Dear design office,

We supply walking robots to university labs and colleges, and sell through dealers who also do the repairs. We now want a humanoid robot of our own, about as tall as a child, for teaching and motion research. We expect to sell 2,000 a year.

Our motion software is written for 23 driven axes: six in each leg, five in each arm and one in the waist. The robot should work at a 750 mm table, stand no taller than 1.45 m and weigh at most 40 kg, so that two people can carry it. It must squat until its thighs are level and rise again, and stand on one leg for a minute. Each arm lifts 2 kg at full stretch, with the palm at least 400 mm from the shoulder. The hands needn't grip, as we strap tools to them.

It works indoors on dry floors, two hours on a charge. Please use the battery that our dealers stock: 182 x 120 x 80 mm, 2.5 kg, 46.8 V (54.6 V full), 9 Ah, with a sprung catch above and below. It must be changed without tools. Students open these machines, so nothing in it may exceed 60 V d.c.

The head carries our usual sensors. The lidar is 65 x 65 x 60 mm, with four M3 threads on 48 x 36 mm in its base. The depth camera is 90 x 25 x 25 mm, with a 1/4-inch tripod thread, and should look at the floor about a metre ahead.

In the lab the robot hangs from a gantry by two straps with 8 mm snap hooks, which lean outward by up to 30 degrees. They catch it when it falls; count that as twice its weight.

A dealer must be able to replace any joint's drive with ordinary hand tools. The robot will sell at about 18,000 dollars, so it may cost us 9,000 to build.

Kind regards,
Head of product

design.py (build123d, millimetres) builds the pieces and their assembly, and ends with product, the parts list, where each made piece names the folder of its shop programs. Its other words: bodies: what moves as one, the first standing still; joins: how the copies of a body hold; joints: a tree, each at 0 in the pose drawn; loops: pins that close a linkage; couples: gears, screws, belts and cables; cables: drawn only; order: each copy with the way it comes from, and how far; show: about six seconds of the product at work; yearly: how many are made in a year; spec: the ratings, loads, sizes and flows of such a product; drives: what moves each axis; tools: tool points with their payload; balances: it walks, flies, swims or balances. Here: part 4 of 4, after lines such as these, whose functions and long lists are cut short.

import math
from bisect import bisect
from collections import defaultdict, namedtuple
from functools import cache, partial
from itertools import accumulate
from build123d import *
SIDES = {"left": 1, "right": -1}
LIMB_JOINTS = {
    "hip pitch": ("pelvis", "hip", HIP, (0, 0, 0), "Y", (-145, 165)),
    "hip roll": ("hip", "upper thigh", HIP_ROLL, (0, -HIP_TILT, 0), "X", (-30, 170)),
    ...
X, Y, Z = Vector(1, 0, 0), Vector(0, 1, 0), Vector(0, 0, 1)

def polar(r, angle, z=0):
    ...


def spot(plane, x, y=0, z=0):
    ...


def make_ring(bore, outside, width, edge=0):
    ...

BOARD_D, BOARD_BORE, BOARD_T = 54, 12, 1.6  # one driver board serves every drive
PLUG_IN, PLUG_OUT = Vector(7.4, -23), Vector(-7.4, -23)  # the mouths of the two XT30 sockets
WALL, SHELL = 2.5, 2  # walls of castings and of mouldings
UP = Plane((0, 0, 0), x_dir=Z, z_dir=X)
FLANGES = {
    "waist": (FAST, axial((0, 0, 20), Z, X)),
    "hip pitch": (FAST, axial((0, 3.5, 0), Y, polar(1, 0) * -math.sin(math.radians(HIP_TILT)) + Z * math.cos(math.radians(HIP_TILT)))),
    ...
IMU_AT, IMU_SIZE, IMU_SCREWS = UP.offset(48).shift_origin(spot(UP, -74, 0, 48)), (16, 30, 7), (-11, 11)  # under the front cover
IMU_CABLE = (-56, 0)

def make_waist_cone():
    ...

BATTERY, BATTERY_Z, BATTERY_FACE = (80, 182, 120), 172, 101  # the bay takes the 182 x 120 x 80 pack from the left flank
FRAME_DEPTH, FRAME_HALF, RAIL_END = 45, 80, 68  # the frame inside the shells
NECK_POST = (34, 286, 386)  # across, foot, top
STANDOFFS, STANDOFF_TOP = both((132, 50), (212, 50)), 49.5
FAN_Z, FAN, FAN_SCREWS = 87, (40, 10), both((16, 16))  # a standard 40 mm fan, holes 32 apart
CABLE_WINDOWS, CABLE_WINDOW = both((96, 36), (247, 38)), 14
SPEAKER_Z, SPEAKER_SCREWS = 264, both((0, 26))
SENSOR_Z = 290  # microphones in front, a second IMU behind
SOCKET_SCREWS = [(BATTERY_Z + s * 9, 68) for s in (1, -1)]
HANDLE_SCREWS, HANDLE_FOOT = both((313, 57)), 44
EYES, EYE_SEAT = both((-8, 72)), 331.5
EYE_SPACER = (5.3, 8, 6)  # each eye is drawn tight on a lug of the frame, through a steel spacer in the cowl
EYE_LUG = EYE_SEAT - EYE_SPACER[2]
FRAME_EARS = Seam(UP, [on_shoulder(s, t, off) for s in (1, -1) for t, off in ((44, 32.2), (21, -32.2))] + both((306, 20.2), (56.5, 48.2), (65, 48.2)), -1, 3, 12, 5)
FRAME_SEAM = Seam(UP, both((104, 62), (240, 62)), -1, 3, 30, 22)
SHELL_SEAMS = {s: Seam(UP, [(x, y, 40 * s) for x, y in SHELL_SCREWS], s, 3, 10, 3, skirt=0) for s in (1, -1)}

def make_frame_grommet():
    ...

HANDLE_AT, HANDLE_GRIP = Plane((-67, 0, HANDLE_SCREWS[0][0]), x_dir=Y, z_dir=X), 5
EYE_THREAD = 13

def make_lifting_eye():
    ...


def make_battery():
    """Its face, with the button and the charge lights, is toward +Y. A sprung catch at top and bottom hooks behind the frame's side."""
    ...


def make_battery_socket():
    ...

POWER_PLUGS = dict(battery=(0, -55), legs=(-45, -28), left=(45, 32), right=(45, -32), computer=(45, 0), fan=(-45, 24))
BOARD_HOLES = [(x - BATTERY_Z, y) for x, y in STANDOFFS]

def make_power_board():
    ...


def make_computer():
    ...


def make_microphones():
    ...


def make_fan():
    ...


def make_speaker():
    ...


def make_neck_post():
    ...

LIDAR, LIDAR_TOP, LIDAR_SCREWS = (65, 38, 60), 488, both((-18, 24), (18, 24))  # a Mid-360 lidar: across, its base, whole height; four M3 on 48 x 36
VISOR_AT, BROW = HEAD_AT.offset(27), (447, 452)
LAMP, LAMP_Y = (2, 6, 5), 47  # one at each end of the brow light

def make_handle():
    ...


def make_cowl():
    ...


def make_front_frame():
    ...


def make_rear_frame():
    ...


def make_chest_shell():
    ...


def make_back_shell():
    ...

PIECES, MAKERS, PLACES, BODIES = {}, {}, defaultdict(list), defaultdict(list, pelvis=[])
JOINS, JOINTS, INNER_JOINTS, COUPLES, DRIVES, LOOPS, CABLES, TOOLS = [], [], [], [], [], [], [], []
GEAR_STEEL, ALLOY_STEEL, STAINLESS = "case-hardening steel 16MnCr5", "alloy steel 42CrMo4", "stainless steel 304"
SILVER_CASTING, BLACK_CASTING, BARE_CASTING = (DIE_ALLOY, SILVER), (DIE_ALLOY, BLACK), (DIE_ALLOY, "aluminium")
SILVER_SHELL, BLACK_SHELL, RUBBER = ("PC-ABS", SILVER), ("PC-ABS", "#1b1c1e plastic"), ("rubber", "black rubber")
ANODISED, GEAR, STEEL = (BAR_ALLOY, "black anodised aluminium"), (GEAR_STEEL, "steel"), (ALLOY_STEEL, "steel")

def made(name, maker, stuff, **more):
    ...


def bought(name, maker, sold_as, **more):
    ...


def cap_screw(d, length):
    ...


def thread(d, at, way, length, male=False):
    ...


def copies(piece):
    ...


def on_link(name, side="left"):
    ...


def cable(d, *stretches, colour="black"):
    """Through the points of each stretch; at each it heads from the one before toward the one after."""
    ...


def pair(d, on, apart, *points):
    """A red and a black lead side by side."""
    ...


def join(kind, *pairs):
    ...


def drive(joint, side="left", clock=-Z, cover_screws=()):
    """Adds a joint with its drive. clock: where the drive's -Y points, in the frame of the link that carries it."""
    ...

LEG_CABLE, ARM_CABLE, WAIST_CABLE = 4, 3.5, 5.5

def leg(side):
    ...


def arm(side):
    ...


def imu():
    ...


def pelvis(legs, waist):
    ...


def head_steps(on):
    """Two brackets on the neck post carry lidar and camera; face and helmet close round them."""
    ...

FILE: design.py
def torso(arms, waist):
    on = on_link("torso")
    cone, post = on.fit(made("Waist cone", make_waist_cone, ANODISED), Z, place=FLANGES["waist"][1]), on.fit(made("Neck post", make_neck_post, ANODISED), -X, 60)
    halves = on.fit(made("Front frame", make_front_frame, BARE_CASTING), X, 60), on.fit(made("Rear frame", make_rear_frame, BARE_CASTING), -X, 60)
    join("clamp", *((half["put"][0], held["put"][0]) for half in halves for held in (cone, post)))
    pack = on.fit(bought("Battery", make_battery, "lithium battery pack 13S 46.8 V 9 Ah with protection, thermistor and on/off button", finish="dark grey plastic", grams=2500), Y, 200, Pos(0, 0, BATTERY_Z))
    join("snap", (pack["put"][0], halves[0]["put"][0]))  # its catches hook behind both halves of the frame
    steps = [*waist.mount(cone, WAIST_CABLE), halves[0], post, pack]  # in truth the pack goes in last, and is changed, with the left arm raised
    for build, drives in arms:
        drives[0].clamp(*halves)
        steps += [build, on.step("@" + build["group"], -X, 70)]
    steps += [halves[1], on.seam(FRAME_EARS), on.seam(FRAME_SEAM)]
    grommet = bought("Frame grommet", make_frame_grommet, f"rubber grommet for a {CABLE_WINDOW} mm hole in {WALL} mm wall", finish="black rubber", material="rubber EPDM")
    for half, s, windows in zip(halves, (1, -1), (CABLE_WINDOWS[2:], [CABLE_WINDOWS[0], *CABLE_WINDOWS[2:]])):
        steps.append(on.screws(grommet, [spot(UP, x, y, s * FRAME_DEPTH) for x, y in windows], X * s, 8))
        join("press", *((copy, half["put"][0]) for copy in steps[-1]["put"]))
    deck = lambda s, z: Plane((s * STANDOFF_TOP, 0, z), x_dir=Z, z_dir=X * s)
    fan, sensor_holes = bought("Fan", make_fan, "fan 40x10, 12 V 1 W", finish="black plastic", grams=15), [(0, y) for y in IMU_SCREWS]
    units = (
        (made("Power board", make_power_board, ("FR4", "green")), deck(-1, BATTERY_Z), BOARD_HOLES, BOARD_T, (3, 8)),
        (bought("Computer", make_computer, "eight-core computer module with heat sink and radios, 12 V 30 W", finish="black anodised aluminium", grams=260), deck(1, BATTERY_Z), BOARD_HOLES, 3, (3, 8)),
        *((fan, deck(s, FAN_Z), FAN_SCREWS, FAN[1], (3, 16)) for s in (-1, 1)),
        (bought("Speaker", make_speaker, "loudspeaker 4 ohm 5 W", finish="black plastic", grams=25), deck(1, SPEAKER_Z), SPEAKER_SCREWS, 3, (3, 8)),
        (bought("Microphones", make_microphones, "module of four microphones, USB 5 V", finish="black plastic", grams=4), deck(1, SENSOR_Z), sensor_holes, 2, (2, 6)),
        (imu(), deck(-1, SENSOR_Z), sensor_holes, 2, (2, 6)))
    for piece, plane, holes, grip, screw in units:
        steps += [on.fit(piece, plane.z_dir, place=plane), on.screws(cap_screw(*screw), [spot(plane, x, y, grip) for x, y in holes], plane.z_dir)]
    socket = bought("Battery socket", make_battery_socket, "blade socket for the battery, 60 V 60 A", finish="black plastic", grams=25)
    steps += [{"put": [on.put(socket, Pos(0, 0, BATTERY_Z))], "path": [on.way(-Y * 7), on.way(-X * 60)]}, on.screws(cap_screw(3, 8), [spot(UP, x, y, -STANDOFF_TOP - 3) for x, y in SOCKET_SCREWS], -X)]
    for name, maker, s in (("Chest shell", make_chest_shell, 1), ("Back shell", make_back_shell, -1)):
        steps += [on.fit(made(name, maker, SILVER_SHELL), X * s, 90), on.seam(SHELL_SEAMS[s])]
    steps += [on.fit(made("Handle", make_handle, ("PA6-GF30", "#1b1c1e plastic")), -X, 40), on.screws(cap_screw(4, 12), [spot(UP, x, y, -HANDLE_FOOT - HANDLE_GRIP) for x, y in HANDLE_SCREWS], -X, 45)]
    eye = bought("Lifting eye", make_lifting_eye, "eye bolt M5x13", finish="stainless steel", material=STAINLESS, threads=[thread(5, (0, 0, 0), -Z, EYE_THREAD, True)])
    spacer = bought("Eye spacer", partial(make_ring, *EYE_SPACER), "round spacer {}x{}x{}".format(*EYE_SPACER), finish="stainless steel", material=STAINLESS)
    steps += [on.fit(made("Cowl", make_cowl, BLACK_SHELL), Z, 70), on.step([on.put(spacer, Pos(x, y, EYE_LUG)) for x, y in EYES], Z, 15), on.screws(eye, [(x, y, EYE_SEAT) for x, y in EYES], Z)]
    return steps + head_steps(on)


# ---------------------------------------------------------------- Cables
# Where the cable of a limb runs inside each link, from one drive's flange to the next drive's board
CABLE_WAYS = {
    "hip": [(-10, 13, -4), (-22, 13, -11), (-26, 22, -24), (-27, 34, -39)],
    "upper thigh": [(48, 0, -6), (50, 0, -30), (50, 0, -58), (49.5, -1, -64)],
    "thigh": [(0, -2, -24), (-8, -19, -80), (-16, -21, -116), (-38, -21, -140), (-45, -25, -145), (-46, -35, -147), (-50, -40, -156)],
    "shank": [(2, 31, -6), (12.5, 31, -28), (19, 29.2, -43), (22, 29.5, -53), (20, 30, -63)],
    "calf": [(6, -30, -99), (2, -32, -114), (-1, -34, -130)],
    "shoulder": [(-11, 10, 4), (-20, 12, 3), (-24, 15, 1)],
    "shoulder fork": [(39, 1, -7), (39, 2, -25), (38, 2, -45), (31, 1, -51)],
    "upper arm": [(0, -1, -18), (5, -11, -38), (7, -19, -44), (7, -24, -44), (13, -32, -50)],
    "elbow": [(7, 31, -1), (25, 31, -2), (41, 30, -3)],
}


def wire_limb(side, d, drives, ways):
    for before, after, way in zip(drives, drives[1:], ways):
        cable(d, before.through(), on_link("shank" if way == "calf" else way, side).along(*CABLE_WAYS[way]), after.lead(PLUG_IN))


def wire_trunk(waist, hips, shoulders):
    on, low, back, front = on_link("torso"), on_link("pelvis"), -STANDOFF_TOP - 6, STANDOFF_TOP + 6
    plug = {name: (back, y, BATTERY_Z + x) for name, (x, y) in POWER_PLUGS.items()}
    (under, wide), (over, wider) = CABLE_WINDOWS[0], CABLE_WINDOWS[2]
    neck = [(52, 37, over - 3), (FRAME_DEPTH, 38, over), (34, 36, over + 2), (6, 6, NECK_POST[1] - 2), (0, 0, NECK_POST[1] + 30), (0, 0, NECK_POST[2] - 12), (0, 0, NECK_POST[2] + 4)]
    pair(4.5, on, Z, (-STANDOFF_TOP - 3, -82, BATTERY_Z), (back - 1, -79, BATTERY_Z), (back - 1, -64, BATTERY_Z), plug["battery"])
    *branch, splice = waist.loop()  # under the waist's drive its cable parts in three
    cable(WAIST_CABLE, on.along(plug["legs"], (back + 1, -wide + 2, under + 10), (-FRAME_DEPTH - 3, -wide, under + 1), (-FRAME_DEPTH + 6, -wide, under - 1), (-20, -28, 84), (-2, -4, 50)), waist.hollow()[::-1], [splice])
    cable(LEG_CABLE, waist.lead(PLUG_IN), branch, [splice])
    for hip, s in zip(hips, SIDES.values()):
        cable(LEG_CABLE, [splice], low.along((s * 6, s * 1.5, -56), (s * 9, s * 2.5, -68)), hip.lead(PLUG_IN))
    for name in ("legs", *SIDES):
        a, b = Vector(plug["computer"]), Vector(plug[name])
        cable(2, on.along(a, a + (b - a) * 0.2 - X * 8.5, b + (a - b) * 0.2 - X * 8.5, b))
    cable(3, waist.lead(PLUG_OUT), low.along((31, -2, IMU_CABLE[0] + 2), (39, 0, IMU_CABLE[0]), (47, 0, IMU_CABLE[0]), (52, 0, IMU_CABLE[0] - 4), spot(IMU_AT, IMU_SIZE[0] / 2, 0, 4)))
    for shoulder, (side, s) in zip(shoulders, SIDES.items()):
        cable(ARM_CABLE, on.along(plug[side], (back + 1, s * wider, over - 8), (-FRAME_DEPTH, s * (wider + 2), over), (-22, s * 48, over + 4)), shoulder.lead(PLUG_IN))
    cable(5, on.along(plug["computer"], (back, -24, over - 8), (-FRAME_DEPTH - 2, 3 - wider, over), (0, 3 - wider, over), (FRAME_DEPTH + 2, -wider, over), (front, -32, over - 10), (front, -30, BATTERY_Z + 42)))
    pair(1.2, on, Y, Vector(plug["fan"]) + Z * 4, plug["fan"], (back, 20, FAN_Z + 29), (back, 8, FAN_Z + FAN[0] / 2))
    pair(1.2, on, Y, (front, 8, BATTERY_Z - 42), (front, 8, FAN_Z + FAN[0] / 2))
    pair(1.2, on, Y, (front, 0, BATTERY_Z + 42), (front, 0, SPEAKER_Z - 17))
    cable(3, on.along((front, -22, BATTERY_Z + 42), (front + 2, -24, over - 6), (front + 2, -36, SPEAKER_Z), (front, -28, SENSOR_Z - 12), (front - 5, -22, SENSOR_Z - 6)))
    cable(3, on.along(plug["computer"], (back, 0, over), (back + 2, 0, SENSOR_Z - IMU_SIZE[0] / 2)))
    up_the_neck = lambda k: [(front, 24 + 5 * k, BATTERY_Z + 42), *(Vector(p) + polar(2.4, 90 * k) for p in neck)]
    for k, (d, end) in enumerate(((3.5, (26, 0, LIDAR_TOP - LIDAR[1])), (3, (44, 22, 458)))):
        cable(d, on.along(*up_the_neck(2 * k), (14, end[1] / 2, 415), end))
    for k, y in ((1, LAMP_Y), (3, -LAMP_Y)):
        pair(0.8, on, Y, *up_the_neck(k), (16, y / 2, 415), (19, 0.9 * y, BROW[0] - 3), (VISOR_AT.origin.X - LAMP[0], y, BROW[0] + 3))


LEGS = [leg(side) for side in SIDES]
WAIST = drive("waist", clock=X)
ARMS = [arm(side) for side in SIDES]
ORDER = pelvis(LEGS, WAIST) + torso(ARMS, WAIST)
for side, (_, leg_drives), (_, arm_drives) in zip(SIDES, LEGS, ARMS):
    wire_limb(side, LEG_CABLE, leg_drives, ("hip", "upper thigh", "thigh", "shank", "calf"))
    wire_limb(side, ARM_CABLE, arm_drives, ("shoulder", "shoulder fork", "upper arm", "elbow"))
wire_trunk(WAIST, [drives[0] for _, drives in LEGS], [drives[0] for _, drives in ARMS])


# ---------------------------------------------------------------- Show
def posture(seconds, waist=0, **sides):
    move = {f"{side} {joint}": sides.get(side, {}).get(joint, 0) for side in SIDES for joint in LIMB_JOINTS}
    return {"move": {**move, "waist": waist}, "seconds": seconds}


STEP = {"hip pitch": -55, "knee": 88, "ankle pitch": -20, "shoulder pitch": 18, "shoulder roll": 6}
SWING = {"shoulder pitch": -40, "elbow": -35}
SIDE_STEP = {"hip pitch": -15, "hip roll": 28, "hip yaw": 25, "knee": 35, "ankle pitch": 12, "ankle roll": -13, "shoulder roll": 55, "shoulder yaw": 35}
OFFER = {"shoulder pitch": -55, "shoulder yaw": -12, "elbow": -25, "wrist roll": -70}
WAVE = {"shoulder pitch": -105, "shoulder roll": 25, "shoulder yaw": 25, "elbow": -50, "wrist roll": 70}
SHOW = [
    posture(1, -8, left=STEP, right=SWING), posture(1, 8, left=SWING, right=STEP), posture(1, left=SIDE_STEP), posture(1, right=SIDE_STEP),
    posture(1.4, 35, left=WAVE, right=OFFER), posture(0.6, 20, left={**WAVE, "shoulder yaw": -25}, right=OFFER), posture(1.2),
]


if __name__ == "__main__":
    assembly = Compound(children=[
        *copies("Large drive housing"),  # Large drive housing
        *copies("Large rear cap"),  # Large rear cap
        *copies("Large stator"),  # Large stator
        *copies("Large rotor"),  # Large rotor
        *copies("Large rotor shaft"),  # Large rotor shaft
        *copies("Bearing 6800 inner ring"),  # Bearing 6800 inner ring
        *copies("Bearing 6800 outer ring"),  # Bearing 6800 outer ring
        *copies("Rotor encoder magnet"),  # Rotor encoder magnet
        *copies("Large output encoder magnet"),  # Large output encoder magnet
        *copies("Large cable tube"),  # Large cable tube
        *copies("Large roller bearing inner ring"),  # Large roller bearing inner ring
        *copies("Large roller bearing outer ring"),  # Large roller bearing outer ring
        *copies("Large lock ring"),  # Large lock ring
        *copies("Screw M2x6"),  # Screw M2x6
        *copies("Large first ring gear"),  # Large first ring gear
        *copies("Fast second ring gear"),  # Fast second ring gear
        *copies("Fast first carrier"),  # Fast first carrier
        *copies("Fast sun gear"),  # Fast sun gear
        *copies("Large output carrier"),  # Large output carrier
        *copies("Fast second planet"),  # Fast second planet
        *copies("Planet pin 5x24"),  # Planet pin 5x24
        *copies("Needle cage K5x8x8"),  # Needle cage K5x8x8
        *copies("Large first planet"),  # Large first planet
        *copies("Planet pin 4x10"),  # Planet pin 4x10
        *copies("Needle cage K4x7x7"),  # Needle cage K4x7x7
        *copies("Large bearing cover"),  # Large bearing cover
        *copies("Screw M3x10"),  # Screw M3x10
        *copies("Thermal pad"),  # Thermal pad
        *copies("Driver board"),  # Driver board
        *copies("Rotor sensor board"),  # Rotor sensor board
        *copies("Strong second ring gear"),  # Strong second ring gear
        *copies("Strong first carrier"),  # Strong first carrier
        *copies("Strong sun gear"),  # Strong sun gear
        *copies("Strong second planet"),  # Strong second planet
        *copies("Left inner hip link"),  # Left inner hip link
        *copies("Left outer hip link"),  # Left outer hip link
        *copies("Button screw M4x14"),  # Button screw M4x14
        *copies("Cable grommet 4"),  # Cable grommet 4
        *copies("Screw M4x16"),  # Screw M4x16
        *copies("Hip cap"),  # Hip cap
        *copies("Screw M2x8"),  # Screw M2x8
        *copies("Yaw cover"),  # Yaw cover
        *copies("Upper thigh"),  # Upper thigh
        *copies("Yaw band"),  # Yaw band
        *copies("Hip shield"),  # Hip shield
        *copies("Tapping screw 2.9x13"),  # Tapping screw 2.9x13
        *copies("Screw M3x12"),  # Screw M3x12
        *copies("Thigh"),  # Thigh
        *copies("Knee ring"),  # Knee ring
        *copies("Button screw M4x16"),  # Button screw M4x16
        *copies("Knee cover"),  # Knee cover
        *copies("Thigh cover"),  # Thigh cover
        *copies("Ankle needle bearing"),  # Ankle needle bearing
        *copies("Ankle cross"),  # Ankle cross
        *copies("Foot"),  # Foot
        *copies("Ankle pin 8x36"),  # Ankle pin 8x36
        *copies("Ankle pin 8x32"),  # Ankle pin 8x32
        *copies("Sole"),  # Sole
        *copies("Shoe"),  # Shoe
        *copies("Small drive housing"),  # Small drive housing
        *copies("Small rear cap"),  # Small rear cap
        *copies("Small stator"),  # Small stator
        *copies("Small rotor"),  # Small rotor
        *copies("Small rotor shaft"),  # Small rotor shaft
        *copies("Small output encoder magnet"),  # Small output encoder magnet
        *copies("Small cable tube"),  # Small cable tube
        *copies("Small roller bearing inner ring"),  # Small roller bearing inner ring
        *copies("Small roller bearing outer ring"),  # Small roller bearing outer ring
        *copies("Small lock ring"),  # Small lock ring
        *copies("Small reducer ring"),  # Small reducer ring
        *copies("Small reducer sun"),  # Small reducer sun
        *copies("Small reducer first stage"),  # Small reducer first stage
        *copies("Small reducer output"),  # Small reducer output
        *copies("Small bearing cover"),  # Small bearing cover
        *copies("Ball joint socket"),  # Ball joint socket
        *copies("Crank ball stud"),  # Crank ball stud
        *copies("Heel ball stud"),  # Heel ball stud
        *copies("Upper push rod"),  # Upper push rod
        *copies("Lock nut"),  # Lock nut
        *copies("Ankle crank"),  # Ankle crank
        *copies("Button screw M3x12"),  # Button screw M3x12
        *copies("Lower push rod"),  # Lower push rod
        *copies("Left shin"),  # Left shin
        *copies("Calf"),  # Calf
        *copies("Knee cap"),  # Knee cap
        *copies("Screw M2.5x10"),  # Screw M2.5x10
        *copies("Screw M3x25"),  # Screw M3x25
        *copies("Right inner hip link"),  # Right inner hip link
        *copies("Right outer hip link"),  # Right outer hip link
        *copies("Right shin"),  # Right shin
        *copies("Left inner shoulder link"),  # Left inner shoulder link
        *copies("Left outer shoulder link"),  # Left outer shoulder link
        *copies("Cable grommet 3.5"),  # Cable grommet 3.5
        *copies("Left front shoulder fork"),  # Left front shoulder fork
        *copies("Left rear shoulder fork"),  # Left rear shoulder fork
        *copies("Left fork cap"),  # Left fork cap
        *copies("Screw M2.5x6"),  # Screw M2.5x6
        *copies("Front upper arm"),  # Front upper arm
        *copies("Rear upper arm"),  # Rear upper arm
        *copies("Elbow cover"),  # Elbow cover
        *copies("Elbow pad"),  # Elbow pad
        *copies("Left outer elbow link"),  # Left outer elbow link
        *copies("Left inner elbow link"),  # Left inner elbow link
        *copies("Left elbow cap"),  # Left elbow cap
        *copies("Hand core"),  # Hand core
        *copies("Left hand"),  # Left hand
        *copies("Outer forearm"),  # Outer forearm
        *copies("Inner forearm"),  # Inner forearm
        *copies("Screw M3x20"),  # Screw M3x20
        *copies("Right inner shoulder link"),  # Right inner shoulder link
        *copies("Right outer shoulder link"),  # Right outer shoulder link
        *copies("Right front shoulder fork"),  # Right front shoulder fork
        *copies("Right rear shoulder fork"),  # Right rear shoulder fork
        *copies("Right fork cap"),  # Right fork cap
        *copies("Right outer elbow link"),  # Right outer elbow link
        *copies("Right inner elbow link"),  # Right inner elbow link
        *copies("Right elbow cap"),  # Right elbow cap
        *copies("Right hand"),  # Right hand
        *copies("Pelvis half"),  # Pelvis half
        *copies("Pelvis cover"),  # Pelvis cover
        *copies("IMU"),  # IMU
        *copies("Cable bush"),  # Cable bush
        *copies("Waist cone"),  # Waist cone
        *copies("Neck post"),  # Neck post
        *copies("Front frame"),  # Front frame
        *copies("Rear frame"),  # Rear frame
        *copies("Battery"),  # Battery
        *copies("Cable grommet 5.5"),  # Cable grommet 5.5
        *copies("Screw M3x30"),  # Screw M3x30
        *copies("Frame grommet"),  # Frame grommet
        *copies("Fan"),  # Fan
        *copies("Power board"),  # Power board
        *copies("Computer"),  # Computer

        *copies("Speaker"),  # Speaker
        *copies("Microphones"),  # Microphones
        *copies("Screw M3x8"),  # Screw M3x8
        *copies("Screw M3x16"),  # Screw M3x16
        *copies("Battery socket"),  # Battery socket
        *copies("Chest shell"),  # Chest shell
        *copies("Back shell"),  # Back shell
        *copies("Handle"),  # Handle
        *copies("Screw M4x12"),  # Screw M4x12
        *copies("Lifting eye"),  # Lifting eye
        *copies("Eye spacer"),  # Eye spacer
        *copies("Cowl"),  # Cowl
        *copies("Head bracket"),  # Head bracket
        *copies("Lidar"),  # Lidar
        *copies("Depth camera"),  # Depth camera
        *copies("Tripod screw"),  # Tripod screw
        *copies("Screw M3x6"),  # Screw M3x6
        *copies("Camera bracket"),  # Camera bracket
        *copies("Face"),  # Face
        *copies("Visor"),  # Visor
        *copies("Light rim"),  # Light rim
        *copies("Brow light"),  # Brow light
        *copies("Face lamp"),  # Face lamp
        *copies("Helmet"),  # Helmet
        *copies("Tapping screw 2.9x25"),  # Tapping screw 2.9x25
        *copies("Helmet plug"),  # Helmet plug
    ])

product = {
    "name": "Unitree G1 humanoid robot, 23 axes",
    "yearly": 2000,
    "pieces": PIECES,
    "bodies": BODIES,
    "joins": JOINS,
    "joints": JOINTS + INNER_JOINTS,
    "couples": COUPLES,
    "loops": LOOPS,
    "drives": DRIVES,
    "tools": TOOLS,
    # Supply: the battery gives 46.8 V (54.6 full), 60 A for a moment, through its own protection and its button, which cuts everything. Its two-pole blade is off centre, so it fits one way only.
    #   48 V motor rail: two 20 A fuses side by side and a transistor switch that the computer closes after a precharge through 10 ohms, and opens as its stop; 2 x 2.5 mm2 through the waist, 2 x 1.5 mm2 down each leg, 2 x 0.75 mm2 behind a 10 A fuse to each arm.
    #   12 V rail, 5 A, from the power board's converter behind a 3 A fuse: computer and rear fan. The computer feeds the front fan, lidar, camera, speaker, microphones, upper IMU and face lamps.
    # Three RS-485 pairs run in the computer's cable and join the cables of legs and arms at the power board; the pelvis IMU hangs on the waist's driver board.
    # Each limb is a chain of one cable, supply and bus, from driver board to driver board through the hollow shafts; its plugs are fitted after it is threaded.
    # Each driver board has the bridge for its motor (three phases and thermistor, through the rear cap) and the angle sensor for the output's magnet;
    #   a plugged lead of six wires (3.3 V, 15 mA, and SPI) through the cap's boss reaches the sensor board for the rotor's magnet. No drive has a brake.
    # For a moment a large motor takes 50 A a phase and a small one 20 A; the bridges are of 100 V, 100 A transistors, and the plugs are XT30, with XT60 at battery and legs.
    # Cables are drawn without their plugs and ties
    "cables": CABLES,
    "order": ORDER,
    "balances": True,
    "show": SHOW,
    "spec": {"grams": 35000, "volts": 46.8, "run_hours": 2},
}
